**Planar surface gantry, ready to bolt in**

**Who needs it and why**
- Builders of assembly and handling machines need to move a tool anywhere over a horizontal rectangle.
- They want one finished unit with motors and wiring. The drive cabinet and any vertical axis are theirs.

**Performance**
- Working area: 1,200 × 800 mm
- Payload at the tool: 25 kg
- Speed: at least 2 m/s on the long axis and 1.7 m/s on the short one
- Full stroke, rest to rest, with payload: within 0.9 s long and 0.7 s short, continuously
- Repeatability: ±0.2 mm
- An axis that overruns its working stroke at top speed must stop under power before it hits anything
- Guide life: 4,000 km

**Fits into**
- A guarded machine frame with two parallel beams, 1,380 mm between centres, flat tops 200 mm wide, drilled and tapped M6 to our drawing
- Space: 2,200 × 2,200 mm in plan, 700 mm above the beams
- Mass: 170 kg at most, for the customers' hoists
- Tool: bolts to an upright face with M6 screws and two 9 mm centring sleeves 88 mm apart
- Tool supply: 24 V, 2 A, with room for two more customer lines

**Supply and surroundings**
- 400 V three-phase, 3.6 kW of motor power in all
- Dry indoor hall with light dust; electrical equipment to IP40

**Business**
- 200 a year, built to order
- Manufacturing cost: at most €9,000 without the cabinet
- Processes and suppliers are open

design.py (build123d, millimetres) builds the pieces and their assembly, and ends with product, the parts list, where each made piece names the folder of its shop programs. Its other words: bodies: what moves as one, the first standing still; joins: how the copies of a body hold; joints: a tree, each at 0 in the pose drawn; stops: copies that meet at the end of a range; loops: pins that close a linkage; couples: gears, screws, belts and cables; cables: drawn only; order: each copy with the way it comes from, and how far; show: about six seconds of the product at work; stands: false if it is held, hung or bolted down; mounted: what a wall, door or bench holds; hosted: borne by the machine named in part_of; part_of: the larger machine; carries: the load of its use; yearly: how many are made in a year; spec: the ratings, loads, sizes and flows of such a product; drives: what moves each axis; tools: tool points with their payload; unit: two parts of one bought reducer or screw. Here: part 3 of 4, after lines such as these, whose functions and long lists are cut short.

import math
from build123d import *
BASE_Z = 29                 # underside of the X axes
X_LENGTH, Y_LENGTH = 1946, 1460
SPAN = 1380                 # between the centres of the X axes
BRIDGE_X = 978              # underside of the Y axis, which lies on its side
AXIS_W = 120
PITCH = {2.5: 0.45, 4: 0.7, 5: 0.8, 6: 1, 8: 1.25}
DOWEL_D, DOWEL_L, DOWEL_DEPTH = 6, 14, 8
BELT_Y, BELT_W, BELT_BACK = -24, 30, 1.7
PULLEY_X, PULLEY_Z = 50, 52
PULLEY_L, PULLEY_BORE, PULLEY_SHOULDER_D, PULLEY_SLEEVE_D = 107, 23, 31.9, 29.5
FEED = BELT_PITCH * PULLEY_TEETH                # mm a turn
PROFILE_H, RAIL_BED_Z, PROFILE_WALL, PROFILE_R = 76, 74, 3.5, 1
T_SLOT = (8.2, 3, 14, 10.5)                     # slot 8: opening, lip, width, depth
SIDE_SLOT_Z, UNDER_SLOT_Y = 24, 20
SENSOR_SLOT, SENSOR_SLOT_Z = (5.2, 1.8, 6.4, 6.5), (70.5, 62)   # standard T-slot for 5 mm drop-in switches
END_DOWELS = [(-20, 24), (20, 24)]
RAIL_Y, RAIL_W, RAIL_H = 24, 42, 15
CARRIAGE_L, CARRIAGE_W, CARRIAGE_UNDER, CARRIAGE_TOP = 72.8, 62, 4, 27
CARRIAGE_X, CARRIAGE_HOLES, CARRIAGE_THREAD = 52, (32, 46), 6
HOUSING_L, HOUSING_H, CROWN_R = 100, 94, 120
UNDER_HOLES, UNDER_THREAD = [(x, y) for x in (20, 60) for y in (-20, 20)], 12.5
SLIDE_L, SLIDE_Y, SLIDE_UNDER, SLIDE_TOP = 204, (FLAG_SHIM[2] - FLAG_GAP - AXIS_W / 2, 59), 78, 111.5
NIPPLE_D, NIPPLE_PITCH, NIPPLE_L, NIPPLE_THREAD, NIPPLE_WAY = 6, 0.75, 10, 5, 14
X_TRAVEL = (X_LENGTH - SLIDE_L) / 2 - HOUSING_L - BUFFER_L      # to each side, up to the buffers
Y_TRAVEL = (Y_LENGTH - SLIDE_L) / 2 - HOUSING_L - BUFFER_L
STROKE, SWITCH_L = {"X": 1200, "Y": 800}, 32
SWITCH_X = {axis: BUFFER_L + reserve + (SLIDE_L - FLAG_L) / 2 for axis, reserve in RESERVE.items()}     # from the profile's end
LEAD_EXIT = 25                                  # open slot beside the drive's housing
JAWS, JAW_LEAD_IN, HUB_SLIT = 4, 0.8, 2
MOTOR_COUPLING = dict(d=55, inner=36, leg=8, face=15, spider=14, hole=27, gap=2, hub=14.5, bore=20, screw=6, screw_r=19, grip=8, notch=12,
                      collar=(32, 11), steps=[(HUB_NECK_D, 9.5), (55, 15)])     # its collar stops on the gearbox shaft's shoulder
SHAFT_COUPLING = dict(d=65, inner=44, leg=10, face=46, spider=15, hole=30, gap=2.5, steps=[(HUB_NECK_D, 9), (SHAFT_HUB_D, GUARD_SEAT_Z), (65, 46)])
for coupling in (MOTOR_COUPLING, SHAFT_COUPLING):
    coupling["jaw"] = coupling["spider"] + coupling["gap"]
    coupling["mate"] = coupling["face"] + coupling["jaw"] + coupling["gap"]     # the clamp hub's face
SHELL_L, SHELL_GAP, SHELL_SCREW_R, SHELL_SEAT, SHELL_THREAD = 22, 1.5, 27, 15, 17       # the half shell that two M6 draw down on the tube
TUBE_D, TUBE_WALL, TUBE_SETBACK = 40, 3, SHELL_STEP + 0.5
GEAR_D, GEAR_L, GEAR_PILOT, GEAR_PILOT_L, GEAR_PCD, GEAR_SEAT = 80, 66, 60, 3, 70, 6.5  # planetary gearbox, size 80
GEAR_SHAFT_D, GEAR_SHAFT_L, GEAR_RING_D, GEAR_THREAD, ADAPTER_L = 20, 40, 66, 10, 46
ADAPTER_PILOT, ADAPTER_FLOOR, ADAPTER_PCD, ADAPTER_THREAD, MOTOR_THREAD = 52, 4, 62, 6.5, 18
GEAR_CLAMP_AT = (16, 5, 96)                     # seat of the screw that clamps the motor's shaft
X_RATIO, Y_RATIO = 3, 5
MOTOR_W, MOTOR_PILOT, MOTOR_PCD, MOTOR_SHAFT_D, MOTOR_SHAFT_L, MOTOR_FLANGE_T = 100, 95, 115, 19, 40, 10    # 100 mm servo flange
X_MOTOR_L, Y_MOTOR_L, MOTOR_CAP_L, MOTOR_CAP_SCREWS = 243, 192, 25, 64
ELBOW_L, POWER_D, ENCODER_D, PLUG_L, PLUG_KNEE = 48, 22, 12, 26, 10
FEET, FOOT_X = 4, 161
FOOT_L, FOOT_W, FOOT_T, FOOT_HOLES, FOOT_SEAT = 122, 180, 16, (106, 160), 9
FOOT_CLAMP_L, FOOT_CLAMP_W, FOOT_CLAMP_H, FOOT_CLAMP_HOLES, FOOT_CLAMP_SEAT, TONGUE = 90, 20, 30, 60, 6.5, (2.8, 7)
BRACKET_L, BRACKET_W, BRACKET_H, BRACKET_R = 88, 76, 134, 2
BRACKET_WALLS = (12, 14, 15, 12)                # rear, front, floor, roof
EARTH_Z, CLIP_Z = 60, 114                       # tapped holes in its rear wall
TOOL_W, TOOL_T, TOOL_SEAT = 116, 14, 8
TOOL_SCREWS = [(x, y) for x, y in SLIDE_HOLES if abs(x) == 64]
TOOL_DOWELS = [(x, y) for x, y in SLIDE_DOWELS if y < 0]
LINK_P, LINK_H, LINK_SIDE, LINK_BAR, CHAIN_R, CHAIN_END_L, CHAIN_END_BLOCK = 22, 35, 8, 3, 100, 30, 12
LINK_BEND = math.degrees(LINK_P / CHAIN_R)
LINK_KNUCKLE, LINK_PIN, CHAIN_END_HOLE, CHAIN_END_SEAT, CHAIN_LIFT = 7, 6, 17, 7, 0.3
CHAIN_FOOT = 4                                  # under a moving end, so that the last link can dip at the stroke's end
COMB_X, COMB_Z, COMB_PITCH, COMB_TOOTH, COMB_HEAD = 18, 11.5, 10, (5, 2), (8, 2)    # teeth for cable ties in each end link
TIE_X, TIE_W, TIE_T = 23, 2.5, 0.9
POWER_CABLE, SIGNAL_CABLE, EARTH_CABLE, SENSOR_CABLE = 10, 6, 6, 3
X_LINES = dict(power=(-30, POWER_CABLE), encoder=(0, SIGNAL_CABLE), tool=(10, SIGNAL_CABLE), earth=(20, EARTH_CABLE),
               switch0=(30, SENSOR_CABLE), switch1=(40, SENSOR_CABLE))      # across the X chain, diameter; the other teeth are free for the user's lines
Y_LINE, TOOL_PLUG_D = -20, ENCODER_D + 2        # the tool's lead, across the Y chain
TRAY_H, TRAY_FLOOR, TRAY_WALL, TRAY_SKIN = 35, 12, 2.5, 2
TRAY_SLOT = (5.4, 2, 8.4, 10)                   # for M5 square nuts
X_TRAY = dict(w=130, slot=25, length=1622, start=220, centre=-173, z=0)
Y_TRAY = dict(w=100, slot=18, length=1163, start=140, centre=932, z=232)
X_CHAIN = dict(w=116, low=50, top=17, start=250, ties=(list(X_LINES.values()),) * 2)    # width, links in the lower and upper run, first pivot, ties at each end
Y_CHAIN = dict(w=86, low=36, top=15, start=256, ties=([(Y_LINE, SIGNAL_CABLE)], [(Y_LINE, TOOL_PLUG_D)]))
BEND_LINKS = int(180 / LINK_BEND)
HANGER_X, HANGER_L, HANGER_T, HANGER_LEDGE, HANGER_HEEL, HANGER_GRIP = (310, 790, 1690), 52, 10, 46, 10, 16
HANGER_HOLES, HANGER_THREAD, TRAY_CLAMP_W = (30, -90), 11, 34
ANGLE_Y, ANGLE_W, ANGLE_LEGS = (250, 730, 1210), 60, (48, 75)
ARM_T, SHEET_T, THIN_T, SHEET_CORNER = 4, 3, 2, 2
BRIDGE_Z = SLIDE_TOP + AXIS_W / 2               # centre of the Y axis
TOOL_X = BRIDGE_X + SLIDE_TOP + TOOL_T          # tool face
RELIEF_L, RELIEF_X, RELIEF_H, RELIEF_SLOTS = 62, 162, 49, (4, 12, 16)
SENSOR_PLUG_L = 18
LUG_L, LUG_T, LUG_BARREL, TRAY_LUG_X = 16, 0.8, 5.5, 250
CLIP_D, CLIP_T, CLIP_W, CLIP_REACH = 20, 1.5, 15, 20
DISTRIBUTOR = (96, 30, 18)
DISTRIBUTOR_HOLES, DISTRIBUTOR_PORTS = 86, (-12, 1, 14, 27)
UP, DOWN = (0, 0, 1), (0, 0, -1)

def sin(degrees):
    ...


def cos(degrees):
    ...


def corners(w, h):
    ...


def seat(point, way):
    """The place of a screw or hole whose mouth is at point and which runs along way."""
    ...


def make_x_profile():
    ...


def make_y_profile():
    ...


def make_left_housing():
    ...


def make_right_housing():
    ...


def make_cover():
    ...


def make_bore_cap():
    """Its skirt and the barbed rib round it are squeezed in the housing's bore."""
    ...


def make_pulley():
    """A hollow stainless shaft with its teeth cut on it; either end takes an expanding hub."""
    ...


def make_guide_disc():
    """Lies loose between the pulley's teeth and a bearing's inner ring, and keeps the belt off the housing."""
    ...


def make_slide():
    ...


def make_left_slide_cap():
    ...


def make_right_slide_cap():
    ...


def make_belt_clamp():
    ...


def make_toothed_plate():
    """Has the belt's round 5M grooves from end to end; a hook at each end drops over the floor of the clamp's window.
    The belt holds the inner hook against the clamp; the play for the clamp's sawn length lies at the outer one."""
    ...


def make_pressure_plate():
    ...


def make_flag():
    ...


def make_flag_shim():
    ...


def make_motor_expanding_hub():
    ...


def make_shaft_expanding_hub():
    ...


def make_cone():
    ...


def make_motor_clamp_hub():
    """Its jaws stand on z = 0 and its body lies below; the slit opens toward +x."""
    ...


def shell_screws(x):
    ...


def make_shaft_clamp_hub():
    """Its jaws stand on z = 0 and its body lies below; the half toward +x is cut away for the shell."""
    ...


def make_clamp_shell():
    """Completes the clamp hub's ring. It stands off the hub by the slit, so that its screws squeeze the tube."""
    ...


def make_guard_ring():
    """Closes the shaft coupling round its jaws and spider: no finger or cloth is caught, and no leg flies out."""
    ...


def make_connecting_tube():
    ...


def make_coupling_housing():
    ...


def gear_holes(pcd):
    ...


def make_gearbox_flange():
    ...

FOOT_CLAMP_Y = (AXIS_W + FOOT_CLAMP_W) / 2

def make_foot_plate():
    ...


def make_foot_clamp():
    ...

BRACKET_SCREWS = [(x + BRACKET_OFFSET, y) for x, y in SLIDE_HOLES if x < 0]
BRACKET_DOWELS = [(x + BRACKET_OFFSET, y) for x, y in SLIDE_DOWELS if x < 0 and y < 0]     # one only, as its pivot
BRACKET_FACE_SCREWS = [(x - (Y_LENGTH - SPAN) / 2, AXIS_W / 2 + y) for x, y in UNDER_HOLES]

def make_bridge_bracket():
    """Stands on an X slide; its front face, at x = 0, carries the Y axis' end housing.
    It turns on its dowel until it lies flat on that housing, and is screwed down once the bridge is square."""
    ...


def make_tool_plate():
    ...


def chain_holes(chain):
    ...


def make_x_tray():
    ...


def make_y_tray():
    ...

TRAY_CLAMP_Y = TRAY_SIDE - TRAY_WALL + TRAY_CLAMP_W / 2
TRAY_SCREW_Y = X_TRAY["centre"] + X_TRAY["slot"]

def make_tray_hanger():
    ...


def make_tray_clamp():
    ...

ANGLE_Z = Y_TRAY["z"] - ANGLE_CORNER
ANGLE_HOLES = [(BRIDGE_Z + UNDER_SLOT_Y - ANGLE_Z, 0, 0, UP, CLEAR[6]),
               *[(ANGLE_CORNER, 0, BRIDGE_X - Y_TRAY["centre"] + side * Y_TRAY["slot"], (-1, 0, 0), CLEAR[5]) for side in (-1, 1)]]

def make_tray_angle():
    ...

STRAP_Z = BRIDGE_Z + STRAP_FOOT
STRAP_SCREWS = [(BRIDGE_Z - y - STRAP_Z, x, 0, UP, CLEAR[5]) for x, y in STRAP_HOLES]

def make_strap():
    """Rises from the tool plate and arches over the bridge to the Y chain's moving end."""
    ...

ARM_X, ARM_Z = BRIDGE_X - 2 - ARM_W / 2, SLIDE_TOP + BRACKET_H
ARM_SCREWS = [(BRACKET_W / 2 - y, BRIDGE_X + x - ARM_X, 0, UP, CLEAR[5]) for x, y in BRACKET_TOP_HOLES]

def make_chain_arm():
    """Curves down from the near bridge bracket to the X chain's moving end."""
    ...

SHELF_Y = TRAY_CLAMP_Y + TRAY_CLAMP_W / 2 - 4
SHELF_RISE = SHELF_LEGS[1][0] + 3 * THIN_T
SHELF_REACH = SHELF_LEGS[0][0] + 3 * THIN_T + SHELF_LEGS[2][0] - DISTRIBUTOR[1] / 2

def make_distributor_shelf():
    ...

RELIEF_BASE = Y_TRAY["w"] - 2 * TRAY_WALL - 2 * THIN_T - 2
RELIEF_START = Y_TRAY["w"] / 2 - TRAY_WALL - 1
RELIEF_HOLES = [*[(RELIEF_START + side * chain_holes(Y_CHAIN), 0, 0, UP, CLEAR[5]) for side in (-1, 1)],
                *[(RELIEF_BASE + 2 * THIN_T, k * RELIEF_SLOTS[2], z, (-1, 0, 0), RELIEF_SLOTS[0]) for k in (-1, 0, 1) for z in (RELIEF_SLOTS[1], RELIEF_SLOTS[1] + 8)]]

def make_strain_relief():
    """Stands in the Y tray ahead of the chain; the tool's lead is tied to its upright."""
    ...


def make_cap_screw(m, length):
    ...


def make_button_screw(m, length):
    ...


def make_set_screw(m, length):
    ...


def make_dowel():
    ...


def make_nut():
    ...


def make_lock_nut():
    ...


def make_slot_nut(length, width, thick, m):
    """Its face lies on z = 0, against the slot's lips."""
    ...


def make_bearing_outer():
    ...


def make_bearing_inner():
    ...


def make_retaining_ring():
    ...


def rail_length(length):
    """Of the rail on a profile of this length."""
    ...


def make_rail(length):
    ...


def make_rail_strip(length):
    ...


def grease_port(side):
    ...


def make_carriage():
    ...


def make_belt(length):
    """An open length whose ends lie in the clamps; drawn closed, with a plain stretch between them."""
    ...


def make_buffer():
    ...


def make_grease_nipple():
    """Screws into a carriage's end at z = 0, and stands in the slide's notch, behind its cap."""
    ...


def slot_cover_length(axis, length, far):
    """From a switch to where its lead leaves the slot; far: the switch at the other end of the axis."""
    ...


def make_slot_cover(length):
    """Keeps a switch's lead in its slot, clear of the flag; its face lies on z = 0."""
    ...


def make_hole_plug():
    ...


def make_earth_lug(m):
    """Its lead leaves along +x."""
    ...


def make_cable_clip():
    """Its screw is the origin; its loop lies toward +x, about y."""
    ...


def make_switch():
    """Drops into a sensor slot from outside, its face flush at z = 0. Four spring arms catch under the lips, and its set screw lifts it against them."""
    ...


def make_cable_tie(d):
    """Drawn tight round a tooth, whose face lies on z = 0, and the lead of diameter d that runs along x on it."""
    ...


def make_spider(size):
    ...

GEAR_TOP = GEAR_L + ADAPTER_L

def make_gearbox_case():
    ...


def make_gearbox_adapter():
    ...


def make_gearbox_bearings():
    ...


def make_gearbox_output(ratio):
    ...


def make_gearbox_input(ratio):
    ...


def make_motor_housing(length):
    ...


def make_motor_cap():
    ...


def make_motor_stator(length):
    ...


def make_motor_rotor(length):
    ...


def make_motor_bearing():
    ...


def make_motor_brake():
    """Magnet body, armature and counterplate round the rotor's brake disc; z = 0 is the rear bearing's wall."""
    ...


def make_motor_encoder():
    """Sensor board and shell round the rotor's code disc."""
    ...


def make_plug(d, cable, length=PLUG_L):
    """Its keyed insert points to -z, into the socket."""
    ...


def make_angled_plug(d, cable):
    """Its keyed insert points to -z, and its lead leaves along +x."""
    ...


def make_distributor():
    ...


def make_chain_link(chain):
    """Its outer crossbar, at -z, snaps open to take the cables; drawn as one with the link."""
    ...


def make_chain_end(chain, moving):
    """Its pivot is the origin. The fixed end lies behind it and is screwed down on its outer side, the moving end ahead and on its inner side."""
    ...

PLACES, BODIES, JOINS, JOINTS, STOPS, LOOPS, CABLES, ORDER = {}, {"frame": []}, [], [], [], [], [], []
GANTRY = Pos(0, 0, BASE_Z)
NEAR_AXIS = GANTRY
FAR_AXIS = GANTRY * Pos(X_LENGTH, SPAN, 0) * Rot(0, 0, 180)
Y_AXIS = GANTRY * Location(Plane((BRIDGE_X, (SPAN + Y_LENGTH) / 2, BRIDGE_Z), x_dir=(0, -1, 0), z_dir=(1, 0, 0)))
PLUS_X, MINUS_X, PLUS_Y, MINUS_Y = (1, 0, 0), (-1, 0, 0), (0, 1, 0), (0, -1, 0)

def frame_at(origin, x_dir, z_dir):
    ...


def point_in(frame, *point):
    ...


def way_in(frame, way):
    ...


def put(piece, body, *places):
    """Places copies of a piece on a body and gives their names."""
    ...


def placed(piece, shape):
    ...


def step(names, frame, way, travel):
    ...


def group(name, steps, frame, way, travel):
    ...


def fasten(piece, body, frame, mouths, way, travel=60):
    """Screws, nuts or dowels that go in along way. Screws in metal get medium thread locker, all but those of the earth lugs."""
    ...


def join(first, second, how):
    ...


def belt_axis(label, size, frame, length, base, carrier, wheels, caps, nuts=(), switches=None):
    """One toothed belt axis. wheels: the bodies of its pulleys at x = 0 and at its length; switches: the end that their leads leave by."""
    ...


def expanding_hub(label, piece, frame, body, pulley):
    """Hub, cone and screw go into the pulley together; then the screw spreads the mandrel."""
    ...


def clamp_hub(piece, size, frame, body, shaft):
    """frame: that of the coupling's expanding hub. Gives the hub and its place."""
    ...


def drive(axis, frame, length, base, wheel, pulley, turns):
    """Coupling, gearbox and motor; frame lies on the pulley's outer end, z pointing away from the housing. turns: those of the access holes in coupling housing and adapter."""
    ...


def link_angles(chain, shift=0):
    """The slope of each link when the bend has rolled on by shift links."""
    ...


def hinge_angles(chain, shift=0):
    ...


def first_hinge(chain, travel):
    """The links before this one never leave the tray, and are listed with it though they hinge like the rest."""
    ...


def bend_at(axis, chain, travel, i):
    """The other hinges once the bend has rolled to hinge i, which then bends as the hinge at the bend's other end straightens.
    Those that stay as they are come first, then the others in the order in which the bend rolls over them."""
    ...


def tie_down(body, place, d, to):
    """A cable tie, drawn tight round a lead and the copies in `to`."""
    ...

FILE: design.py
def energy_chain(axis, chain, frame, travel, base, carrier):
    """frame: on the tray's floor at the chain's middle, x along the tray.
    Gives the steps, the way of the cables as (body, place), and the comb of each end as (body, place, copy), with x along that way."""
    x, z, body = chain["start"], LINK_H / 2 + CHAIN_LIFT, base
    start = frame * Pos(x, 0, z)
    fixed = put(f"{axis} chain fixed end", base, start)
    steps, way = [step(fixed, frame, UP, 40),
                  fasten("Screw M5x35", base, start, [(-CHAIN_END_HOLE, side * chain_holes(chain), LINK_H / 2 - CHAIN_END_SEAT) for side in (-1, 1)], DOWN)], []
    for i, (slope, bent) in enumerate(zip(link_angles(chain), hinge_angles(chain))):
        place = frame * Location((x, 0, z), (0, -slope, 0))
        if i >= first_hinge(chain, travel):
            name = f"{axis} link {i + 1}"
            # Two links stop each other when straight and at the bend's radius; these faces carry the bend and the upper run
            pair, ends = [f"{axis} chain link-{k}" for k in (i, i + 1)], [round(a - bent, 2) for a in (0, LINK_BEND)]
            hinge = {"name": name, "type": "hinge", "on": body, "moves": name, "at": point_in(place, 0, 0, 0), "axis": way_in(frame, MINUS_Y), "range": ends}
            if i >= chain["low"] + BEND_LINKS + chain["top"] - 6:
                hinge["limp"] = True        # the last links, which are only drawn along by the moving end
            elif body != base:
                hinge["after"] = bend_at(axis, chain, travel, i)
                if i >= chain["low"]:
                    hinge["holds_by"] = pair
            JOINTS.append(hinge)
            STOPS.extend({"joint": name, "at": at, "between": pair} for at in ends)
            body = name
        steps.append({"put": put(f"{axis} chain link", body, place), "in_place": "opened"})     # the chain comes clipped together
        if i % (2 if body != base else 10) == 1:
            way.append((body, place * Pos(LINK_P / 2, 0, 0)))
        x, z = x + LINK_P * cos(slope), z + LINK_P * sin(slope)
    end = frame * Location((x, 0, z), (0, 180, 0))
    LOOPS.append({"between": [body, carrier], "at": point_in(end, 0, 0, 0), "axis": way_in(frame, MINUS_Y)})
    moving = put(f"{axis} chain moving end", carrier, end)
    steps += [{"put": moving, "in_place": "opened"},
              fasten("Screw M5x45", carrier, end, [(CHAIN_END_HOLE, side * chain_holes(chain), CHAIN_END_SEAT - LINK_H / 2) for side in (-1, 1)], UP),
              fasten("Lock nut M5", carrier, end, [(CHAIN_END_HOLE, side * chain_holes(chain), LINK_H / 2 + CHAIN_FOOT + ARM_T) for side in (-1, 1)], DOWN, 15)]
    return steps, way, [(base, start * Pos(-TIE_X, 0, -COMB_Z), fixed), (carrier, end * Pos(TIE_X, 0, COMB_Z) * Rot(180, 0, 0), moving)]


def tray_nuts(tray_frame, body, spots):
    """Square nuts slid into a tray's slots; spots: (x, y, in the floor's top)."""
    lip = TRAY_SLOT[1]
    return step(put("Square nut", body, *[tray_frame * frame_at((x, y, TRAY_FLOOR - lip if top else lip), PLUS_X, UP if top else DOWN) for x, y, top in spots]),
                tray_frame, MINUS_X, max(x for x, _, _ in spots))


def feet(frame):
    places = [frame * Pos(FOOT_X + k * (X_LENGTH - 2 * FOOT_X) / (FEET - 1), 0, 0) for k in range(FEET)]
    under = [step(put("Foot plate", "frame", *places), frame, UP, 20),
             step(put("Frame screw", "frame", *[p * Pos(x, y, -FOOT_SEAT) for p in places for x, y in corners(*FOOT_HOLES)]), frame, UP, 35)]
    over = [step(put("Foot clamp", "frame", *[p * turn for p in places]), frame * turn, PLUS_Y, 35) for turn in (Location(), Rot(0, 0, 180))]
    seats = [p * Pos(x, y, FOOT_CLAMP_H - FOOT_CLAMP_SEAT) for p in places for x, y in corners(FOOT_CLAMP_HOLES, 2 * FOOT_CLAMP_Y)]
    return under, over + [step(put("Screw M6x35", "frame", *seats), frame, UP, 50)]


# ---------------------------------------------------------------- The three axes
JOINT_AXES = {"X": [0, 1, 0], "Y": [0, 0, 1]}
JOINTS += [
    {"name": "X", "type": "slide", "on": "frame", "moves": "bridge", "at": point_in(NEAR_AXIS, X_LENGTH / 2, RAIL_Y, RAIL_BED_Z + RAIL_H / 2),
     "axis": [1, 0, 0], "range": [-X_TRAVEL, X_TRAVEL]},
    {"name": "Y", "type": "slide", "on": "bridge", "moves": "Y slide", "at": point_in(Y_AXIS, Y_LENGTH / 2, RAIL_Y, RAIL_BED_Z + RAIL_H / 2),
     "axis": [0, 1, 0], "range": [-Y_TRAVEL, Y_TRAVEL]},
    *[{"name": name, "type": "hinge", "on": on, "moves": name, "at": point_in(frame, x, BELT_Y, PULLEY_Z), "axis": JOINT_AXES[name[0]]} for name, on, frame, x in (
        ("X shaft", "frame", NEAR_AXIS, PULLEY_X), ("X near idler", "frame", NEAR_AXIS, X_LENGTH - PULLEY_X), ("X far idler", "frame", FAR_AXIS, PULLEY_X),
        ("Y pulley", "bridge", Y_AXIS, Y_LENGTH - PULLEY_X), ("Y idler", "bridge", Y_AXIS, PULLEY_X))]]
near = belt_axis("near", "X", NEAR_AXIS, X_LENGTH, "frame", "bridge", ("X shaft", "X near idler"), ((), (-1, 1)),
                 [frame_at((x, T_SLOT[1] - AXIS_W / 2, SIDE_SLOT_Z), PLUS_X, MINUS_Y) for x in HANGER_X], switches=0)
far = belt_axis("far", "X", FAR_AXIS, X_LENGTH, "frame", "bridge", ("X far idler", "X shaft"), ((-1, 1), (-1,)))
beam = belt_axis("bridge", "Y", Y_AXIS, Y_LENGTH, "bridge", "Y slide", ("Y idler", "Y pulley"), ((-1, 1), (1,)),
                 [frame_at(((SPAN + Y_LENGTH) / 2 - y, -UNDER_SLOT_Y, T_SLOT[1]), PLUS_X, DOWN) for y in ANGLE_Y], switches=1)

# ---------------------------------------------------------------- X axes on their feet, tied by the shaft
near_end = GANTRY * frame_at((PULLEY_X, PULLEY_L / 2, PULLEY_Z), UP, PLUS_Y)
far_end = GANTRY * frame_at((PULLEY_X, SPAN - PULLEY_L / 2, PULLEY_Z), UP, MINUS_Y)
tube = put("Connecting tube", "X shaft", near_end * Pos(0, 0, SHAFT_COUPLING["mate"] + TUBE_SETBACK))
shaft_steps = [{"put": tube}]
for label, axis, end, frame in (("near", near, 0, near_end), ("far", far, 1, far_end)):
    hub, hub_steps = expanding_hub(f"{label} shaft hub", "Shaft expanding hub", frame, "X shaft", axis["ends"][end]["pulley"])
    spider = put("Shaft spider", "X shaft", frame * Pos(0, 0, SHAFT_COUPLING["face"] + SHAFT_COUPLING["gap"]))
    clamp, place = clamp_hub("Shaft clamp hub", SHAFT_COUPLING, frame, "X shaft", tube)
    shell, guard = put("Clamp shell", "X shaft", place), put("Guard ring", "X shaft", frame)
    join(shell, tube, "clamp")
    join(guard, hub, "press")
    join(spider, hub + clamp, "press")      # its legs are oversize and squeezed between the jaws; drawn as fitted
    axis["steps"] += [*hub_steps, step(guard, frame, UP, 25), step(spider, frame, UP, 25)]
    shaft_steps += [step(clamp, frame, DOWN, 30), step(shell, place, PLUS_X, 30),
                    fasten("Screw M6x30", "X shaft", place, shell_screws(SHELL_SEAT), MINUS_X)]
under_lug = GANTRY * frame_at((*UNDER_HOLES[2], 0), MINUS_Y, DOWN)
near["steps"] += [step(put("Earth lug", "frame", under_lug), under_lug, UP, 10), fasten("Screw M6x10", "frame", under_lug, [(0, 0, LUG_T)], DOWN, 20)]
near_under, near_over = feet(NEAR_AXIS)
far_under, far_over = feet(FAR_AXIS)
x_drive = drive("X", GANTRY * frame_at((PULLEY_X, -PULLEY_L / 2, PULLEY_Z), PLUS_X, MINUS_Y), X_MOTOR_L, "frame", "X shaft", near["ends"][0]["pulley"], (0, 90))
ORDER += [*near_under, *group("near axis", near["steps"], GANTRY, UP, 40), *near_over, *group("shaft", shaft_steps, GANTRY, PLUS_Y, 30),
          *far_under, *group("far axis", far["steps"], GANTRY, PLUS_Y, 30), *far_over, *x_drive["steps"]]

# ---------------------------------------------------------------- Bridge
face_screws, floor_screws = [], []
for axis, y in ((near, 0), (far, SPAN)):
    place = GANTRY * Pos(BRIDGE_X, y, SLIDE_TOP)
    dowels = put("Dowel", "bridge", *[place * Pos(*p, -DOWEL_DEPTH) for p in BRACKET_DOWELS])
    join(dowels, axis["slide"], "press")
    ORDER += [step(dowels, GANTRY, UP, 15), step(put("Bridge bracket", "bridge", place), GANTRY, UP, 20)]
    floor_screws.append(fasten("Screw M6x25", "bridge", place, [(*p, BRACKET_WALLS[2]) for p in BRACKET_SCREWS], DOWN, BRACKET_H + 20))
    face_screws.append(fasten("Screw M6x25", "bridge", place, [(-BRACKET_WALLS[1], *p) for p in BRACKET_FACE_SCREWS], PLUS_X, BRACKET_L + 20))
y_drive = drive("Y", GANTRY * frame_at((BRIDGE_X + PULLEY_Z, (SPAN - Y_LENGTH) / 2 + PULLEY_X, BRIDGE_Z + PULLEY_L / 2), PLUS_Y, UP), Y_MOTOR_L,
                "bridge", "Y pulley", beam["ends"][1]["pulley"], (180, 0))
tool_frame = beam["middle"] * Pos(0, 0, SLIDE_TOP)
dowels = put("Dowel", "Y slide", *[tool_frame * Pos(*p, -DOWEL_DEPTH) for p in TOOL_DOWELS])
join(dowels, beam["slide"], "press")
ORDER += [*group("Y axis", beam["steps"], GANTRY, UP, 150), *face_screws, *floor_screws, *y_drive["steps"],
          step(dowels, tool_frame, UP, 15), step(put("Tool plate", "Y slide", tool_frame), tool_frame, UP, 20),
          fasten("Screw M6x16", "Y slide", tool_frame, [(*p, TOOL_T - TOOL_SEAT) for p in TOOL_SCREWS], DOWN, 30)]

# ---------------------------------------------------------------- X tray, distributor and chain
x_tray = GANTRY * Pos(0, X_TRAY["centre"], X_TRAY["z"])
hangers = [GANTRY * Pos(x, 0, 0) for x in HANGER_X]
shelf = hangers[0] * frame_at((0, SHELF_Y, TRAY_H + SHEET_T), MINUS_Y, UP)
distributor = shelf * Pos(SHELF_REACH, 0, SHELF_RISE + THIN_T) * Rot(0, 0, 90)
box_holes = [(side * DISTRIBUTOR_HOLES / 2, 0) for side in (-1, 1)]
clamp_holes = lambda k, z: [(HANGER_X[k] + side * HANGER_HOLES[0] / 2, HANGER_HOLES[1], TRAY_H + z) for side in (-1, 1)]
arm = GANTRY * frame_at((ARM_X, BRACKET_W / 2, ARM_Z), MINUS_Y, UP)
x_chain_steps, x_way, x_combs = energy_chain("X", X_CHAIN, x_tray * Pos(0, 0, TRAY_FLOOR), X_TRAVEL, "frame", "bridge")

tray_lug = x_tray * frame_at((TRAY_LUG_X, X_TRAY["slot"], 0), MINUS_X, DOWN)
junction = put("Distributor", "frame", distributor)
shelf_steps = [{"put": put("Distributor shelf", "frame", shelf)}, step(junction, GANTRY, UP, 10), fasten("Screw M4x12", "frame", distributor, [(*p, 6) for p in box_holes], DOWN, 30),
               step(put("Nut M4", "frame", *[distributor * seat((*p, -THIN_T), UP) for p in box_holes]), GANTRY, DOWN, 8)]
ports = [distributor * seat((x, DISTRIBUTOR[1] / 2 + 3, DISTRIBUTOR[2] / 2 + 2), MINUS_Y) for x in DISTRIBUTOR_PORTS]
sensor_plugs = put("Sensor plug", "frame", *ports)
join(sensor_plugs, junction, "press")       # pushed on, then locked by their own screw rings
ORDER += [step(put("Tray hanger", "frame", *hangers), GANTRY, MINUS_Y, 30),
          fasten("Screw M6x25", "frame", GANTRY, [(x, -AXIS_W / 2 - HANGER_GRIP, SIDE_SLOT_Z) for x in HANGER_X], PLUS_Y),
          *group("X tray", [{"put": put("X tray", "frame", x_tray * Pos(X_TRAY["start"], 0, 0))},
                            tray_nuts(x_tray, "frame", [(X_CHAIN["start"] - CHAIN_END_HOLE, side * chain_holes(X_CHAIN), True) for side in (-1, 1)]
                                      + [(x, X_TRAY["slot"], False) for x in (TRAY_LUG_X, *HANGER_X)]),
                            step(put("Tray earth lug", "frame", tray_lug), tray_lug, UP, 10), fasten("Button screw M5x8", "frame", tray_lug, [(0, 0, LUG_T)], DOWN, 15)],
                 GANTRY, MINUS_Y, 60),
          fasten("Button screw M5x16", "frame", GANTRY, [(x, TRAY_SCREW_Y, -HANGER_T) for x in HANGER_X], UP, 18),
          step(put("Tray clamp", "frame", *[h * Pos(0, TRAY_CLAMP_Y, TRAY_H) for h in hangers]), GANTRY, UP, 20),
          fasten("Button screw M5x12", "frame", GANTRY, clamp_holes(1, SHEET_T) + clamp_holes(2, SHEET_T), DOWN, 20),
          step(put("Chain arm", "bridge", arm), GANTRY, UP, 20), fasten("Button screw M5x12", "bridge", arm, [(x, y, ARM_T) for x, y, *_ in ARM_SCREWS], DOWN, 20),
          *x_chain_steps, *group("distributor", shelf_steps, GANTRY, UP, 30), fasten("Button screw M5x12", "frame", GANTRY, clamp_holes(0, SHEET_T + THIN_T), DOWN, 20),
          step(sensor_plugs, GANTRY, PLUS_Y, 8)]

# ---------------------------------------------------------------- Y tray, strap and chain
y_tray = GANTRY * Pos(Y_TRAY["centre"], 0, Y_TRAY["z"]) * Rot(0, 0, 90)
angles = [GANTRY * frame_at((BRIDGE_X, y, ANGLE_Z), UP, MINUS_X) for y in ANGLE_Y]
relief = GANTRY * Pos(Y_TRAY["centre"] - RELIEF_START, RELIEF_X + RELIEF_L / 2, Y_TRAY["z"] + TRAY_FLOOR)
strap = GANTRY * frame_at((TOOL_X, SPAN / 2, STRAP_Z), UP, PLUS_X)
y_chain_steps, y_way, y_combs = energy_chain("Y", Y_CHAIN, y_tray * Pos(0, 0, TRAY_FLOOR), Y_TRAVEL, "bridge", "Y slide")
relief_tie = relief * frame_at((RELIEF_BASE + THIN_T, -RELIEF_SLOTS[2], RELIEF_SLOTS[1] + 4), PLUS_Y, MINUS_X)
upright = put("Strain relief", "bridge", relief)
y_nuts = ([(y, side * Y_TRAY["slot"], False) for y in ANGLE_Y for side in (-1, 1)]
          + [(y, side * chain_holes(Y_CHAIN), True) for y in (RELIEF_X + RELIEF_L / 2, Y_CHAIN["start"] - CHAIN_END_HOLE) for side in (-1, 1)])
ORDER += [step(put("Tray angle", "bridge", *angles), GANTRY, MINUS_X, 20),
          step(put("Screw M6x12", "bridge", *[a * Pos(ANGLE_HOLES[0][0], 0, SHEET_T) for a in angles]), GANTRY, MINUS_X, 25),
          *group("Y tray", [{"put": put("Y tray", "bridge", y_tray * Pos(Y_TRAY["start"], 0, 0))}, tray_nuts(y_tray, "bridge", y_nuts)], GANTRY, UP, 40),
          fasten("Button screw M5x10", "bridge", y_tray, [(y, across, -SHEET_T) for y, across, top in y_nuts if not top], UP, 15),
          step(upright, GANTRY, UP, 60),
          fasten("Button screw M5x10", "bridge", relief, [(x, y, THIN_T) for x, y, *_ in RELIEF_HOLES[:2]], DOWN, 20),
          step(put("Strap", "Y slide", strap), GANTRY, PLUS_X, 20), fasten("Button screw M5x12", "Y slide", strap, [(x, y, ARM_T) for x, y, *_ in STRAP_SCREWS], DOWN, 20),
          *y_chain_steps]


# ---------------------------------------------------------------- Cables
def cable(d, *stretches):
    CABLES.append({"d": d, "finish": "#303030 rubber", "through": [p for stretch in stretches for p in stretch]})


def via(body, *points):
    """Points of a cable's way as (x, y, z, direction), z from the X axes' underside."""
    return [[body, point_in(GANTRY, x, y, z), list(way)] for x, y, z, way in points]


def through(way, across):
    return [[body, point_in(place, 0, across, 0), way_in(place, PLUS_X)] for body, place in way]


def on_comb(combs, end, across):
    """The face of a tooth at a chain's fixed (0) or moving (1) end, where the tie goes round it."""
    return combs[end][1] * Pos(0, -across if end else across, 0)


def tied(body, tooth, d):
    return [[body, point_in(tooth, 0, 0, d / 2), way_in(tooth, PLUS_X)]]


def out_of(body, place, length, sign=1):
    return [[body, point_in(place, 0, 0, length), way_in(place, (0, 0, sign))]]


def sensor_lead(axis, body, frame, length, end, k):
    """From switch k along its slot, and out of it beside the drive's housing, where the flag doesn't reach."""
    sign, x0 = (-1, length) if end else (1, 0)
    switch = (HOUSING_L + SWITCH_X[axis], length - HOUSING_L - SWITCH_X[axis])[k] - SWITCH_L / 2
    y, z = SENSOR_SLOT[3] - SENSOR_CABLE / 2 - AXIS_W / 2 - 0.5, SENSOR_SLOT_Z[k]
    return [[body, point_in(frame, x0 + sign * x, y + dy, z), way_in(frame, way)] for x, dy, way in (
        (switch, 0, (-sign, 0, 0)), (HOUSING_L + LEAD_EXIT - 2, 0, (-sign, 0, 0)), (HOUSING_L + 6, -17, MINUS_Y))]


def reverse(points):
    return [[body, p, [-v for v in way]] for body, p, way in points[::-1]]


def floor_plug(kind, point):
    """The plug to the cabinet's cable, at a lead's last point."""
    ORDER.append(step(put(f"{kind} plug", "frame", GANTRY * seat(Vector(point[:3]) + Vector(point[3]) * PLUG_L, point[3])), GANTRY, UP, 12))
    return via("frame", point)


FLOOR_Z = -BASE_Z
for lead, d, plug, points in zip(x_drive["leads"], (POWER_CABLE, SIGNAL_CABLE), ("Power", "Signal"), (
        [(16, -298, 122, MINUS_X), (-32, -298, 74, DOWN), (-32, -298, 31, DOWN), (-32, -250, FLOOR_Z + 12, PLUS_Y)],
        [(14, -362, 130, (-0.7, 0.2, -0.7)), (-8, -358, 80, DOWN), (-8, -358, 8, DOWN), (-8, -388, FLOOR_Z + 7, MINUS_Y)])):
    cable(d, out_of("frame", lead, PLUG_L), via("frame", *points[:-1]), floor_plug(plug, points[-1]))

# Earth lugs, on bare spots: two on the near drive housing's end, one behind the bridge, the free one for the machine frame,
# and those under that housing and under the X tray
rear = GANTRY * Pos(BRIDGE_X - BRACKET_L, 0, SLIDE_TOP)
lugs = [*[GANTRY * frame_at((0, y, z), DOWN, MINUS_X) for y, z in END_DOWELS], rear * frame_at((0, 0, EARTH_Z), MINUS_Y, MINUS_X),
        GANTRY * frame_at((-20, 110, FLOOR_Z), MINUS_Y, UP)]
lug_ends = [lug * seat((LUG_L, 0, LUG_BARREL / 2), MINUS_X) for lug in (*lugs, under_lug, tray_lug)]
for body, lug in zip(("frame", "frame", "bridge"), lugs):
    ORDER += [step(put("Earth lug", body, lug), lug, UP, 10), fasten("Screw M6x10", body, lug, [(0, 0, LUG_T)], DOWN, 20)]
clip = rear * frame_at((0, 0, CLIP_Z), DOWN, MINUS_X)
ORDER += [step(put("Earth lug", "frame", lugs[3]), GANTRY, UP, 10),
          step(put("Cable clip", "bridge", clip), clip, UP, 10), fasten("Screw M6x12", "bridge", clip, [(0, 0, 2 * CLIP_T)], DOWN, 20)]


def in_clip(down, out):
    """A cable's place in the clip behind the bridge, from the middle of its loop."""
    return [["bridge", point_in(clip, CLIP_REACH + down, 0, CLIP_D / 2 + CLIP_T + out), list(PLUS_Y)]]


def x_line(line):
    """Along the X chain, from its tie at the fixed end to that at the moving end."""
    across, d = X_LINES[line]
    return tied("frame", on_comb(x_combs, 0, across), d) + through(x_way, across) + tied("bridge", on_comb(x_combs, 1, across), d)


cable(EARTH_CABLE, out_of("frame", lug_ends[1], 0), via("frame", (-10, 38, FLOOR_Z + 6, (-0.3, 0.9, -0.3))), out_of("frame", lug_ends[3], 0, -1))
cable(EARTH_CABLE, out_of("frame", lug_ends[4], 0), via("frame", (66, -72, -20, (0.4, -0.9, -0.2)), (120, -116, -24, (1, -0.4, 0)), (195, -144, -10, (1, -0.2, 0.3))),
      out_of("frame", lug_ends[5], 0, -1))
cable(EARTH_CABLE, out_of("frame", lug_ends[0], 0), via("frame", (6, -44, -16, (0.5, -0.85, 0)), (110, -104, -6, (0.9, -0.45, 0.2)), (196, -151, 20, (1, -0.15, 0.1))),
      x_line("earth"), via("bridge", (876, -112, 210, (0, 0.9, -0.4)), (884, -60, 174, PLUS_Y)), out_of("bridge", lug_ends[2], 0, -1))
cable(POWER_CABLE, reverse(floor_plug("Power", (138, -203, FLOOR_Z + 12, MINUS_X))), x_line("power"), via("bridge", (864, -148, 218, PLUS_Y)), in_clip(-4.8, 0),
      via("bridge", (881, 40, 210, (0.25, 1, 0)), (930, 82, 230, (1, 0.1, 0.6)), (964, 68, 330, UP)), out_of("bridge", y_drive["leads"][0], PLUG_L, -1))
cable(SIGNAL_CABLE, reverse(floor_plug("Signal", (146, -178, FLOOR_Z + 7, MINUS_X))), x_line("encoder"), via("bridge", (868, -130, 204, PLUS_Y)), in_clip(3.5, 4),
      via("bridge", (876, 48, 200, (0.25, 1, 0)), (918, 96, 214, (1, 0, 0.7)), (952, 80, 330, UP), (944, 20, 440, (0, -0.5, 1))), out_of("bridge", y_drive["leads"][1], PLUG_L, -1))
tool_plug = on_comb(y_combs, 1, Y_LINE) * seat((0.2 * PLUG_L, 0, TOOL_PLUG_D / 2), PLUS_X)
tool_end = put("Signal plug", "Y slide", tool_plug)
ORDER.append(step(tool_end, GANTRY, MINUS_Y, 40))
cable(SIGNAL_CABLE, reverse(floor_plug("Signal", (146, -161, FLOOR_Z + 7, MINUS_X))), x_line("tool"), via("bridge", (876, -118, 222, PLUS_Y)), in_clip(3.5, -4),
      via("bridge", (884, 50, 202, PLUS_Y), (900, 98, 236, (0.6, 0.5, 0.6)), (952, 135, 260, (0.8, 0.6, 0.1))), tied("bridge", relief_tie, SIGNAL_CABLE),
      tied("bridge", on_comb(y_combs, 0, Y_LINE), SIGNAL_CABLE), through(y_way[:-1], Y_LINE), out_of("Y slide", tool_plug, PLUG_L, -1))
for k, place in enumerate(((-1.5, 7.5), (8, 0))):
    port_x = point_in(ports[k], 0, 0, 0)[0]
    cable(SENSOR_CABLE, sensor_lead("X", "frame", NEAR_AXIS, X_LENGTH, 0, k),
          via("frame", (125, -92 + 2 * k, 66 - 6 * k, PLUS_X), (port_x - 18, -74 + 4 * k, 69 - 6 * k, PLUS_X)), out_of("frame", ports[k], SENSOR_PLUG_L, -1))
    port_x = point_in(ports[k + 2], 0, 0, 0)[0]
    cable(SENSOR_CABLE, sensor_lead("Y", "bridge", Y_AXIS, Y_LENGTH, 1, k),
          via("bridge", (1018, 80 + 4 * k, 264, (-1, 0.3, 0)), (962, 106 + 4 * k, 234, (-0.6, 0.2, -0.8)), (922, 110 + 4 * k, 200 - 4 * k, MINUS_X), (868, 60, 206 - 12 * k, MINUS_Y)), reverse(in_clip(*place)),
          via("bridge", (874 + 4 * k, -100, 228, MINUS_Y)), reverse(x_line(f"switch{k}")),
          via("frame", (197 + 6 * k, -116, 30, (0, 1, 0.3)), (228, -92 - 4 * k, 50, (0.8, 0.3, 0.5)), (270, -74 + 4 * k, 78 + 4 * k, PLUS_X), (port_x - 18, -74 + 4 * k, 72, PLUS_X)),
          out_of("frame", ports[k + 2], SENSOR_PLUG_L, -1))

# Every line is tied down at both ends of its chain; the tool's lead ends in a plug, which is tied in the Y chain's mouth
for chain, combs in ((X_CHAIN, x_combs), (Y_CHAIN, y_combs)):
    for end, (body, _, copy) in enumerate(combs):
        ORDER += [tie_down(body, on_comb(combs, end, across), d, copy + tool_end * (d == TOOL_PLUG_D)) for across, d in chain["ties"][end]]
ORDER.append(tie_down("bridge", relief_tie, SIGNAL_CABLE, upright))


def chain_pose(axis, chain, travel, shift):
    rest, now = hinge_angles(chain), hinge_angles(chain, shift)
    return {f"{axis} link {i + 1}": round(now[i] - rest[i], 3) for i in range(first_hinge(chain, travel) + 1, len(rest)) if i != len(rest) - 2}


def tour(*stations):
    moves, x, y, last = [], 0, 0, {}
    for to_x, to_y in stations:
        while (x, y) != (to_x, to_y):
            x, y = x + (to_x > x) - (to_x < x), y + (to_y > y) - (to_y < y)
            pose = {"X": 2 * LINK_P * x, "Y": 2 * LINK_P * y, **chain_pose("X", X_CHAIN, X_TRAVEL, x), **chain_pose("Y", Y_CHAIN, Y_TRAVEL, y)}
            moves.append({"move": {k: v for k, v in pose.items() if last.get(k) != v}, "seconds": 0.07, "steady": True})
            last = pose
        moves.append({"move": {"X": 2 * LINK_P * x}, "seconds": 0.2})
    return moves


if __name__ == "__main__":
    assembly = Compound(children=[
        *placed("X profile", make_x_profile()),  # X profile
        *placed("Y profile", make_y_profile()),  # Y profile
        *placed("Left housing", make_left_housing()),  # Left housing
        *placed("Right housing", make_right_housing()),  # Right housing
        *placed("Cover", make_cover()),  # Cover
        *placed("Bore cap", make_bore_cap()),  # Bore cap
        *placed("Pulley", make_pulley()),  # Pulley
        *placed("Guide disc", make_guide_disc()),  # Guide disc
        *placed("Slide", make_slide()),  # Slide
        *placed("X left slide cap", make_left_slide_cap()),  # X left slide cap
        *placed("X right slide cap", make_right_slide_cap()),  # X right slide cap
        *placed("Y left slide cap", make_left_slide_cap()),  # Y left slide cap
        *placed("Y right slide cap", make_right_slide_cap()),  # Y right slide cap
        *placed("Belt clamp", make_belt_clamp()),  # Belt clamp
        *placed("Toothed plate", make_toothed_plate()),  # Toothed plate
        *placed("Pressure plate", make_pressure_plate()),  # Pressure plate
        *placed("Flag", make_flag()),  # Flag
        *placed("Flag shim", make_flag_shim()),  # Flag shim
        *placed("Motor expanding hub", make_motor_expanding_hub()),  # Motor expanding hub
        *placed("Shaft expanding hub", make_shaft_expanding_hub()),  # Shaft expanding hub
        *placed("Cone", make_cone()),  # Cone
        *placed("Motor clamp hub", make_motor_clamp_hub()),  # Motor clamp hub
        *placed("Shaft clamp hub", make_shaft_clamp_hub()),  # Shaft clamp hub
        *placed("Clamp shell", make_clamp_shell()),  # Clamp shell
        *placed("Guard ring", make_guard_ring()),  # Guard ring
        *placed("Connecting tube", make_connecting_tube()),  # Connecting tube
        *placed("Coupling housing", make_coupling_housing()),  # Coupling housing
        *placed("Gearbox flange", make_gearbox_flange()),  # Gearbox flange
        *placed("Foot plate", make_foot_plate()),  # Foot plate
        *placed("Foot clamp", make_foot_clamp()),  # Foot clamp
        *placed("Bridge bracket", make_bridge_bracket()),  # Bridge bracket
        *placed("Tool plate", make_tool_plate()),  # Tool plate
        *placed("X tray", make_x_tray()),  # X tray
        *placed("Y tray", make_y_tray()),  # Y tray
        *placed("Tray hanger", make_tray_hanger()),  # Tray hanger
        *placed("Tray clamp", make_tray_clamp()),  # Tray clamp
        *placed("Tray angle", make_tray_angle()),  # Tray angle
        *placed("Strap", make_strap()),  # Strap
        *placed("Chain arm", make_chain_arm()),  # Chain arm
        *placed("Distributor shelf", make_distributor_shelf()),  # Distributor shelf
        *placed("Strain relief", make_strain_relief()),  # Strain relief
        *placed("X rail", make_rail(X_LENGTH - 2 * HOUSING_L)),  # X rail
        *placed("Y rail", make_rail(Y_LENGTH - 2 * HOUSING_L)),  # Y rail
        *placed("X rail strip", make_rail_strip(X_LENGTH - 2 * HOUSING_L)),  # X rail strip
        *placed("Y rail strip", make_rail_strip(Y_LENGTH - 2 * HOUSING_L)),  # Y rail strip
        *placed("Carriage", make_carriage()),  # Carriage
        *placed("X belt", make_belt(X_LENGTH)),  # X belt
        *placed("Y belt", make_belt(Y_LENGTH)),  # Y belt
        *placed("Bearing inner ring", make_bearing_inner()),  # Bearing inner ring
        *placed("Bearing outer ring", make_bearing_outer()),  # Bearing outer ring
        *placed("Retaining ring", make_retaining_ring()),  # Retaining ring
        *placed("Buffer", make_buffer()),  # Buffer
        *placed("Grease nipple", make_grease_nipple()),  # Grease nipple
        *placed("Motor spider", make_spider(MOTOR_COUPLING)),  # Motor spider
        *placed("Shaft spider", make_spider(SHAFT_COUPLING)),  # Shaft spider
        *placed("X gearbox case", make_gearbox_case()),  # X gearbox case
        *placed("X gearbox bearings", make_gearbox_bearings()),  # X gearbox bearings
        *placed("X gearbox output", make_gearbox_output(X_RATIO)),  # X gearbox output
        *placed("X gearbox input", make_gearbox_input(X_RATIO)),  # X gearbox input
        *placed("Y gearbox case", make_gearbox_case()),  # Y gearbox case
        *placed("Y gearbox bearings", make_gearbox_bearings()),  # Y gearbox bearings
        *placed("Y gearbox output", make_gearbox_output(Y_RATIO)),  # Y gearbox output
        *placed("Y gearbox input", make_gearbox_input(Y_RATIO)),  # Y gearbox input
        *placed("Gearbox adapter", make_gearbox_adapter()),  # Gearbox adapter
        *placed("X motor housing", make_motor_housing(X_MOTOR_L)),  # X motor housing
        *placed("X motor stator", make_motor_stator(X_MOTOR_L)),  # X motor stator
        *placed("X motor rotor", make_motor_rotor(X_MOTOR_L)),  # X motor rotor
        *placed("X motor bearing", make_motor_bearing()),  # X motor bearing
        *placed("X motor brake", make_motor_brake()),  # X motor brake
        *placed("X motor encoder", make_motor_encoder()),  # X motor encoder
        *placed("X motor cap", make_motor_cap()),  # X motor cap
        *placed("X motor screw", make_cap_screw(4, 25)),  # X motor screw
        *placed("Y motor housing", make_motor_housing(Y_MOTOR_L)),  # Y motor housing
        *placed("Y motor stator", make_motor_stator(Y_MOTOR_L)),  # Y motor stator
        *placed("Y motor rotor", make_motor_rotor(Y_MOTOR_L)),  # Y motor rotor
        *placed("Y motor bearing", make_motor_bearing()),  # Y motor bearing
        *placed("Y motor brake", make_motor_brake()),  # Y motor brake
        *placed("Y motor encoder", make_motor_encoder()),  # Y motor encoder
        *placed("Y motor cap", make_motor_cap()),  # Y motor cap
        *placed("Y motor screw", make_cap_screw(4, 25)),  # Y motor screw
        *placed("Hole plug", make_hole_plug()),  # Hole plug
        *placed("X chain link", make_chain_link(X_CHAIN)),  # X chain link
        *placed("X chain fixed end", make_chain_end(X_CHAIN, False)),  # X chain fixed end
        *placed("X chain moving end", make_chain_end(X_CHAIN, True)),  # X chain moving end
        *placed("Y chain link", make_chain_link(Y_CHAIN)),  # Y chain link
        *placed("Y chain fixed end", make_chain_end(Y_CHAIN, False)),  # Y chain fixed end
        *placed("Y chain moving end", make_chain_end(Y_CHAIN, True)),  # Y chain moving end
        *placed("Switch", make_switch()),  # Switch
        *placed("X slot cover", make_slot_cover(slot_cover_length("X", X_LENGTH, True))),  # X slot cover
        *placed("Y slot cover", make_slot_cover(slot_cover_length("Y", Y_LENGTH, True))),  # Y slot cover
        *placed("X short slot cover", make_slot_cover(slot_cover_length("X", X_LENGTH, False))),  # X short slot cover
        *placed("Y short slot cover", make_slot_cover(slot_cover_length("Y", Y_LENGTH, False))),  # Y short slot cover
        *placed("Earth lug", make_earth_lug(6)),  # Earth lug
        *placed("Tray earth lug", make_earth_lug(5)),  # Tray earth lug
        *placed("Cable tie 3", make_cable_tie(SENSOR_CABLE)),  # Cable tie 3
        *placed("Cable tie 6", make_cable_tie(SIGNAL_CABLE)),  # Cable tie 6
        *placed("Cable tie 10", make_cable_tie(POWER_CABLE)),  # Cable tie 10
        *placed("Cable tie 14", make_cable_tie(TOOL_PLUG_D)),  # Cable tie 14
        *placed("Cable clip", make_cable_clip()),  # Cable clip
        *placed("Distributor", make_distributor()),  # Distributor
        *placed("Power plug", make_plug(POWER_D, POWER_CABLE)),  # Power plug
        *placed("Encoder plug", make_angled_plug(ENCODER_D, SIGNAL_CABLE)),  # Encoder plug
        *placed("Signal plug", make_plug(ENCODER_D, SIGNAL_CABLE)),  # Signal plug
        *placed("Sensor plug", make_plug(8, SENSOR_CABLE, SENSOR_PLUG_L)),  # Sensor plug
        *placed("Slot nut", make_slot_nut(20, 13.6, 6, 6)),  # Slot nut
        *placed("Square nut", make_slot_nut(8, 8, 4, 5)),  # Square nut
        *placed("Nut M4", make_nut()),  # Nut M4
        *placed("Lock nut M5", make_lock_nut()),  # Lock nut M5
        *placed("Dowel", make_dowel()),  # Dowel
        *placed("Frame screw", make_cap_screw(6, 20)),  # Frame screw
        *placed("Screw M4x12", make_cap_screw(4, 12)),  # Screw M4x12
        *placed("Screw M4x16", make_cap_screw(4, 16)),  # Screw M4x16
        *placed("Screw M5x10", make_cap_screw(5, 10)),  # Screw M5x10
        *placed("Screw M5x35", make_cap_screw(5, 35)),  # Screw M5x35
        *placed("Screw M5x45", make_cap_screw(5, 45)),  # Screw M5x45
        *placed("Screw M6x10", make_cap_screw(6, 10)),  # Screw M6x10
        *placed("Screw M6x12", make_cap_screw(6, 12)),  # Screw M6x12
        *placed("Screw M6x14", make_cap_screw(6, 14)),  # Screw M6x14
        *placed("Screw M6x16", make_cap_screw(6, 16)),  # Screw M6x16
        *placed("Screw M6x20", make_cap_screw(6, 20)),  # Screw M6x20
        *placed("Screw M6x25", make_cap_screw(6, 25)),  # Screw M6x25
        *placed("Screw M6x30", make_cap_screw(6, 30)),  # Screw M6x30
        *placed("Screw M6x35", make_cap_screw(6, 35)),  # Screw M6x35
        *placed("Screw M6x45", make_cap_screw(6, 45)),  # Screw M6x45
        *placed("Screw M6x100", make_cap_screw(6, 100)),  # Screw M6x100
        *placed("Screw M8x25", make_cap_screw(8, 25)),  # Screw M8x25
        *placed("Screw M8x40", make_cap_screw(8, 40)),  # Screw M8x40
        *placed("Button screw M4x8", make_button_screw(4, 8)),  # Button screw M4x8
        *placed("Button screw M5x8", make_button_screw(5, 8)),  # Button screw M5x8
        *placed("Button screw M5x10", make_button_screw(5, 10)),  # Button screw M5x10
        *placed("Button screw M5x12", make_button_screw(5, 12)),  # Button screw M5x12
        *placed("Button screw M5x16", make_button_screw(5, 16)),  # Button screw M5x16
        *placed("Button screw M8x60", make_button_screw(8, 60)),  # Button screw M8x60
        *placed("Set screw M2.5x5", make_set_screw(2.5, 5)),  # Set screw M2.5x5
        *placed("Set screw M4x16", make_set_screw(4, 16)),  # Set screw M4x16
    ])


def made(piece, material, finish, shape=None):
    return {piece: {"folder": (shape or piece).lower().replace(" ", "_"), "material": material, "finish": finish}}


def bought(piece, name, material, finish, grams, threads=(), **words):
    return {piece: {"bought": name, "material": material, "finish": finish, "grams": grams, **({"threads": list(threads)} if threads else {}), **words}}


def thread(m, start, way, length, male=False, pitch=None):
    return {"male": male, "d": m, "pitch": pitch or PITCH[m], "from": list(start), "to": list(Vector(start) + Vector(way) * length)}


def servo(axis, rating, housing, stator, rotor):
    name = f"AC servo motor, 100 mm flange, 400 V, {rating}, with thermal protector (PTC), 24 V holding brake and multi-turn encoder"
    return {**bought(f"{axis} motor housing", name, "aluminium", LIGHT, housing), **bought(f"{axis} motor screw", name, "steel", "blackened steel", 3),
            **bought(f"{axis} motor stator", name, "steel", "copper", stator), **bought(f"{axis} motor rotor", name, "steel", "steel", rotor),
            **bought(f"{axis} motor bearing", name, "steel", "steel", 105), **bought(f"{axis} motor brake", name, "steel", "blackened steel", 450),
            **bought(f"{axis} motor encoder", name, "plastic", "green plastic", 50), **bought(f"{axis} motor cap", name, "aluminium", LIGHT, 280)}


def gearbox_parts(axis, ratio):
    name = f"planetary gearbox, size 80, {ratio}:1, for a 19 mm motor shaft"
    taps = [thread(6, (*p, 0), UP, GEAR_THREAD) for p in gear_holes(GEAR_PCD)] + [thread(5, (*p, GEAR_L), DOWN, ADAPTER_THREAD) for p in gear_holes(ADAPTER_PCD)]
    return {**bought(f"{axis} gearbox case", name, "aluminium", LIGHT, 800, taps), **bought(f"{axis} gearbox bearings", name, "steel", "steel", 160),
            **bought(f"{axis} gearbox output", name, "steel", "steel", 490),
            **bought(f"{axis} gearbox input", name, "steel", "steel", 380, [thread(6, (GEAR_CLAMP_AT[0], -HUB_SLIT / 2, GEAR_CLAMP_AT[2]), MINUS_Y, 15)])}


def chain_parts(axis, chain, grams):
    name = f"energy chain, 22 mm pitch, 29 x {chain['w'] - 2 * LINK_SIDE} inside, R{CHAIN_R}, crossbars that snap open, end links with tie combs"
    return {**bought(f"{axis} chain link", name, "PA6-GF30", DARK, grams), **bought(f"{axis} chain fixed end", name, "PA6-GF30", DARK, 2 * grams),
            **bought(f"{axis} chain moving end", name, "PA6-GF30", DARK, 2 * grams)}


EXTRUDED, MILLED, STRONG, SHEET = "aluminium 6063-T6", "aluminium 6061-T6", "aluminium 7075-T6", "stainless steel 304"
STAINLESS_BAR = "stainless steel 303"
LIGHT, DARK = "#cfd0d1 paint", "#3c3c3e plastic"
STANDARDS = {"Screw": "ISO4762", "Button screw": "ISO7380", "Set screw": "ISO4026", "Nut": "ISO4032", "Lock nut": "ISO7040"}
BEARING = "deep-groove ball bearing 61906-2RS C3, 30 x 47 x 9"

product = {
    "name": "Planar surface gantry",
    "yearly": 200,
    "pieces": {
        **{k: v for piece in ("X profile", "Y profile", "X tray", "Y tray", "Foot clamp", "Tray hanger", "Bridge bracket", "Belt clamp")
           for k, v in made(piece, EXTRUDED, "aluminium").items()},
        **{k: v for piece in ("Left housing", "Right housing", "Slide", "Connecting tube", "Coupling housing", "Gearbox flange", "Foot plate", "Tool plate", "Toothed plate")
           for k, v in made(piece, MILLED, "aluminium").items()},
        **{k: v for piece in ("Motor expanding hub", "Shaft expanding hub", "Motor clamp hub", "Shaft clamp hub", "Clamp shell") for k, v in made(piece, STRONG, "aluminium").items()},
        **{k: v for piece in ("Guide disc", "Pressure plate", "Tray clamp", "Tray angle", "Strap", "Chain arm", "Distributor shelf", "Strain relief", "Flag shim")
           for k, v in made(piece, SHEET, "stainless steel").items()},
        **made("Pulley", STAINLESS_BAR, "stainless steel"),
        **made("Cone", "steel C45", "blackened steel"),
        **made("Flag", "steel DC01", "zinc steel"),
        **made("Cover", "ABS", "#0091dc plastic"),
        **made("Bore cap", "TPE", "#383838 plastic"),
        **{k: v for axis, finish in (("X", "#c4c5c6 plastic"), ("Y", "#484848 plastic")) for shape in ("left slide cap", "right slide cap")
           for k, v in made(f"{axis} {shape}", "TPE", finish, shape).items()},
        **made("Guard ring", MILLED, "#505050 anodised aluminium"),
        **bought("X rail", f"wide profile rail, size 27, 42 x 15, {rail_length(X_LENGTH - 2 * HOUSING_L)} long", "steel", "steel", 8000),
        **bought("Y rail", f"wide profile rail, size 27, 42 x 15, {rail_length(Y_LENGTH - 2 * HOUSING_L)} long", "steel", "steel", 5770),
        **bought("X rail strip", f"self-adhesive stainless rail cover strip, 34 x 0.3, {rail_length(X_LENGTH - 2 * HOUSING_L)} long", "stainless steel", "stainless steel", 140),
        **bought("Y rail strip", f"self-adhesive stainless rail cover strip, 34 x 0.3, {rail_length(Y_LENGTH - 2 * HOUSING_L)} long", "stainless steel", "stainless steel", 100),
        **bought("Carriage", "recirculating ball carriage with wipers, wide size 27, 12.4 kN", "steel", "steel", 350,
                 [thread(6, (*p, CARRIAGE_TOP), DOWN, CARRIAGE_THREAD) for p in corners(*CARRIAGE_HOLES)]
                 + [thread(NIPPLE_D, grease_port(side), (-side, 0, 0), NIPPLE_THREAD + 1, pitch=NIPPLE_PITCH) for side in (-1, 1)]),
        **bought("X belt", "toothed belt 5M, 30 wide, steel-corded polyurethane, 742 teeth", "TPU", "#d6d6d4 plastic", 460),
        **bought("Y belt", "toothed belt 5M, 30 wide, steel-corded polyurethane, 548 teeth", "TPU", "#d6d6d4 plastic", 340),
        **bought("Bearing inner ring", BEARING, "steel", "steel", 17), **bought("Bearing outer ring", BEARING, "steel", "steel", 34),
        **bought("Retaining ring", "circlip for bores DIN 472, 47 x 1.75", "spring steel", "blackened steel", 6, flexible=True),
        **bought("Buffer", "polyurethane buffer 12 x 8, 90 Shore A, with M4 stud", "TPU", "black rubber", 2, [thread(4, (0, 0, 0), DOWN, 6, True)]),
        **bought("Grease nipple", "straight grease nipple, M6 x 0.75", "steel", "zinc steel", 3, [thread(NIPPLE_D, (0, 0, 0), DOWN, NIPPLE_THREAD, True, NIPPLE_PITCH)]),
        **bought("Hole plug", "ribbed plug for an 11 mm hole", "TPE", "#383838 plastic", 1),
        **{k: v for axis, length in (("X", X_LENGTH), ("Y", Y_LENGTH)) for piece, cut in (("slot cover", slot_cover_length(axis, length, True)), ("short slot cover", slot_cover_length(axis, length, False)))
           for k, v in bought(f"{axis} {piece}", f"cover strip for sensor T-slots, {cut:g} long", "TPE", DARK, round(0.014 * cut)).items()},
        **bought("Earth lug", "protective earth ring lug M6, 4 mm2, with toothed face", "copper", "zinc steel", 2),
        **bought("Tray earth lug", "protective earth ring lug M5, 4 mm2, with toothed face", "copper", "zinc steel", 2),
        **{k: v for d in (SENSOR_CABLE, SIGNAL_CABLE, POWER_CABLE, TOOL_PLUG_D)
           for k, v in bought(f"Cable tie {d}", f"cable tie, 2.5 wide, drawn round {d} mm", "PA6", DARK, 0.2, flexible=True).items()},
        **bought("Cable clip", "cushioned P-clip 20 x 15, for M6", "steel", "black rubber", 12),
        **bought("Motor spider", "jaw coupling spider, size 24, polyurethane 98 Shore A, 60 N m", "TPU", "#4a4a4a plastic", 18),
        **bought("Shaft spider", "jaw coupling spider, size 28, polyurethane 98 Shore A, 160 N m", "TPU", "#4a4a4a plastic", 27),
        **gearbox_parts("X", X_RATIO), **gearbox_parts("Y", Y_RATIO),

        **bought("Gearbox adapter", "motor adapter plate, size 80 to a 100 mm servo flange", "aluminium", LIGHT, 700, [thread(8, (*p, GEAR_TOP), DOWN, MOTOR_THREAD) for p in gear_holes(MOTOR_PCD)]),
        **servo("X", "2.0 kW, 5.7 N m, 3400 rpm", 2200, 2400, 1700), **servo("Y", "1.6 kW, 3.3 N m, 4600 rpm", 1780, 1450, 1100),
        **chain_parts("X", X_CHAIN, 26), **chain_parts("Y", Y_CHAIN, 22),
        **bought("Switch", "drop-in inductive proximity switch for T-slots, 5 wide, PNP, 24 V, with three-core lead", "plastic", "#606060 plastic", 3, [thread(2.5, (0, 0, 0), DOWN, SENSOR_SLOT[3] - 0.4)]),
        **bought("Distributor", "sensor distributor 24 V, 8 x M8 to M12", "plastic", "#2e2e2e plastic", 90),
        **bought("Power plug", "keyed motor plug M23, 8 poles, 630 V 20 A", "zinc", "#8a8a8a paint", 45),
        **bought("Encoder plug", "keyed angled plug M12, 8 poles, 30 V 2 A", "plastic", "#8a8a8a plastic", 9),
        **bought("Signal plug", "keyed plug M12, 8 poles, 30 V 2 A", "plastic", "#2e2e2e plastic", 8),
        **bought("Sensor plug", "keyed plug M8, 3 poles, 30 V 3 A", "plastic", "#2e2e2e plastic", 2),
        **bought("Slot nut", "slot nut 8, M6", "steel", "zinc steel", 11, [thread(6, (0, 0, 0), DOWN, 6)]),
        **bought("Square nut", "square nut DIN 557, M5", "steel", "zinc steel", 1.5, [thread(5, (0, 0, 0), DOWN, 4)]),
        "Dowel": {"bought": f"ISO2338 {DOWEL_D}x{DOWEL_L}"},
        "Frame screw": {"bought": "ISO4762 M6x20", "finish": "blackened steel", "hosted": True},
        **{piece: {"bought": f"{STANDARDS[kind]} {size}", "finish": "blackened steel"}
           for piece in PLACES for kind, _, size in [piece.rpartition(" ")] if kind in STANDARDS},
    },
    "bodies": BODIES,
    "joins": JOINS,
    "joints": JOINTS,
    "loops": LOOPS,
    "stops": [{"joint": joint, "at": sign * travel, "between": [axis["caps"][end], axis["ends"][end]["buffer"]]}
              for joint, travel, axis, ends in (("X", X_TRAVEL, near, (0, 1)), ("Y", Y_TRAVEL, beam, (1, 0))) for sign, end in zip((-1, 1), ends)] + STOPS,
    # The first two are pulley to slide, and the far X belt pulls the bridge as the near one does. Each belt's ends are clamped
    # to its slide and travel with it, though the belt is listed with its axis
    "couples": [
        {"follows": "X shaft", "drive": "X", "ratio": 360 / FEED, "between": [near["ends"][0]["pulley"][0], near["clamp"]], "belt": near["belt"]},
        {"follows": "Y pulley", "drive": "Y", "ratio": 360 / FEED, "between": [beam["ends"][1]["pulley"][0], beam["clamp"]], "belt": beam["belt"]},
        *[{"follows": idler, "drive": driver, "ratio": 1, "between": [axis["ends"][k]["pulley"][0] for k in ends], "belt": axis["belt"]} for idler, driver, axis, ends in (
            ("X near idler", "X shaft", near, (1, 0)), ("X far idler", "X shaft", far, (0, 1)), ("Y idler", "Y pulley", beam, (0, 1)))],
        {"follows": "X rotor", "drive": "X shaft", "ratio": X_RATIO, "between": x_drive["gears"], "unit": True},
        {"follows": "Y rotor", "drive": "Y pulley", "ratio": Y_RATIO, "between": y_drive["gears"], "unit": True}],
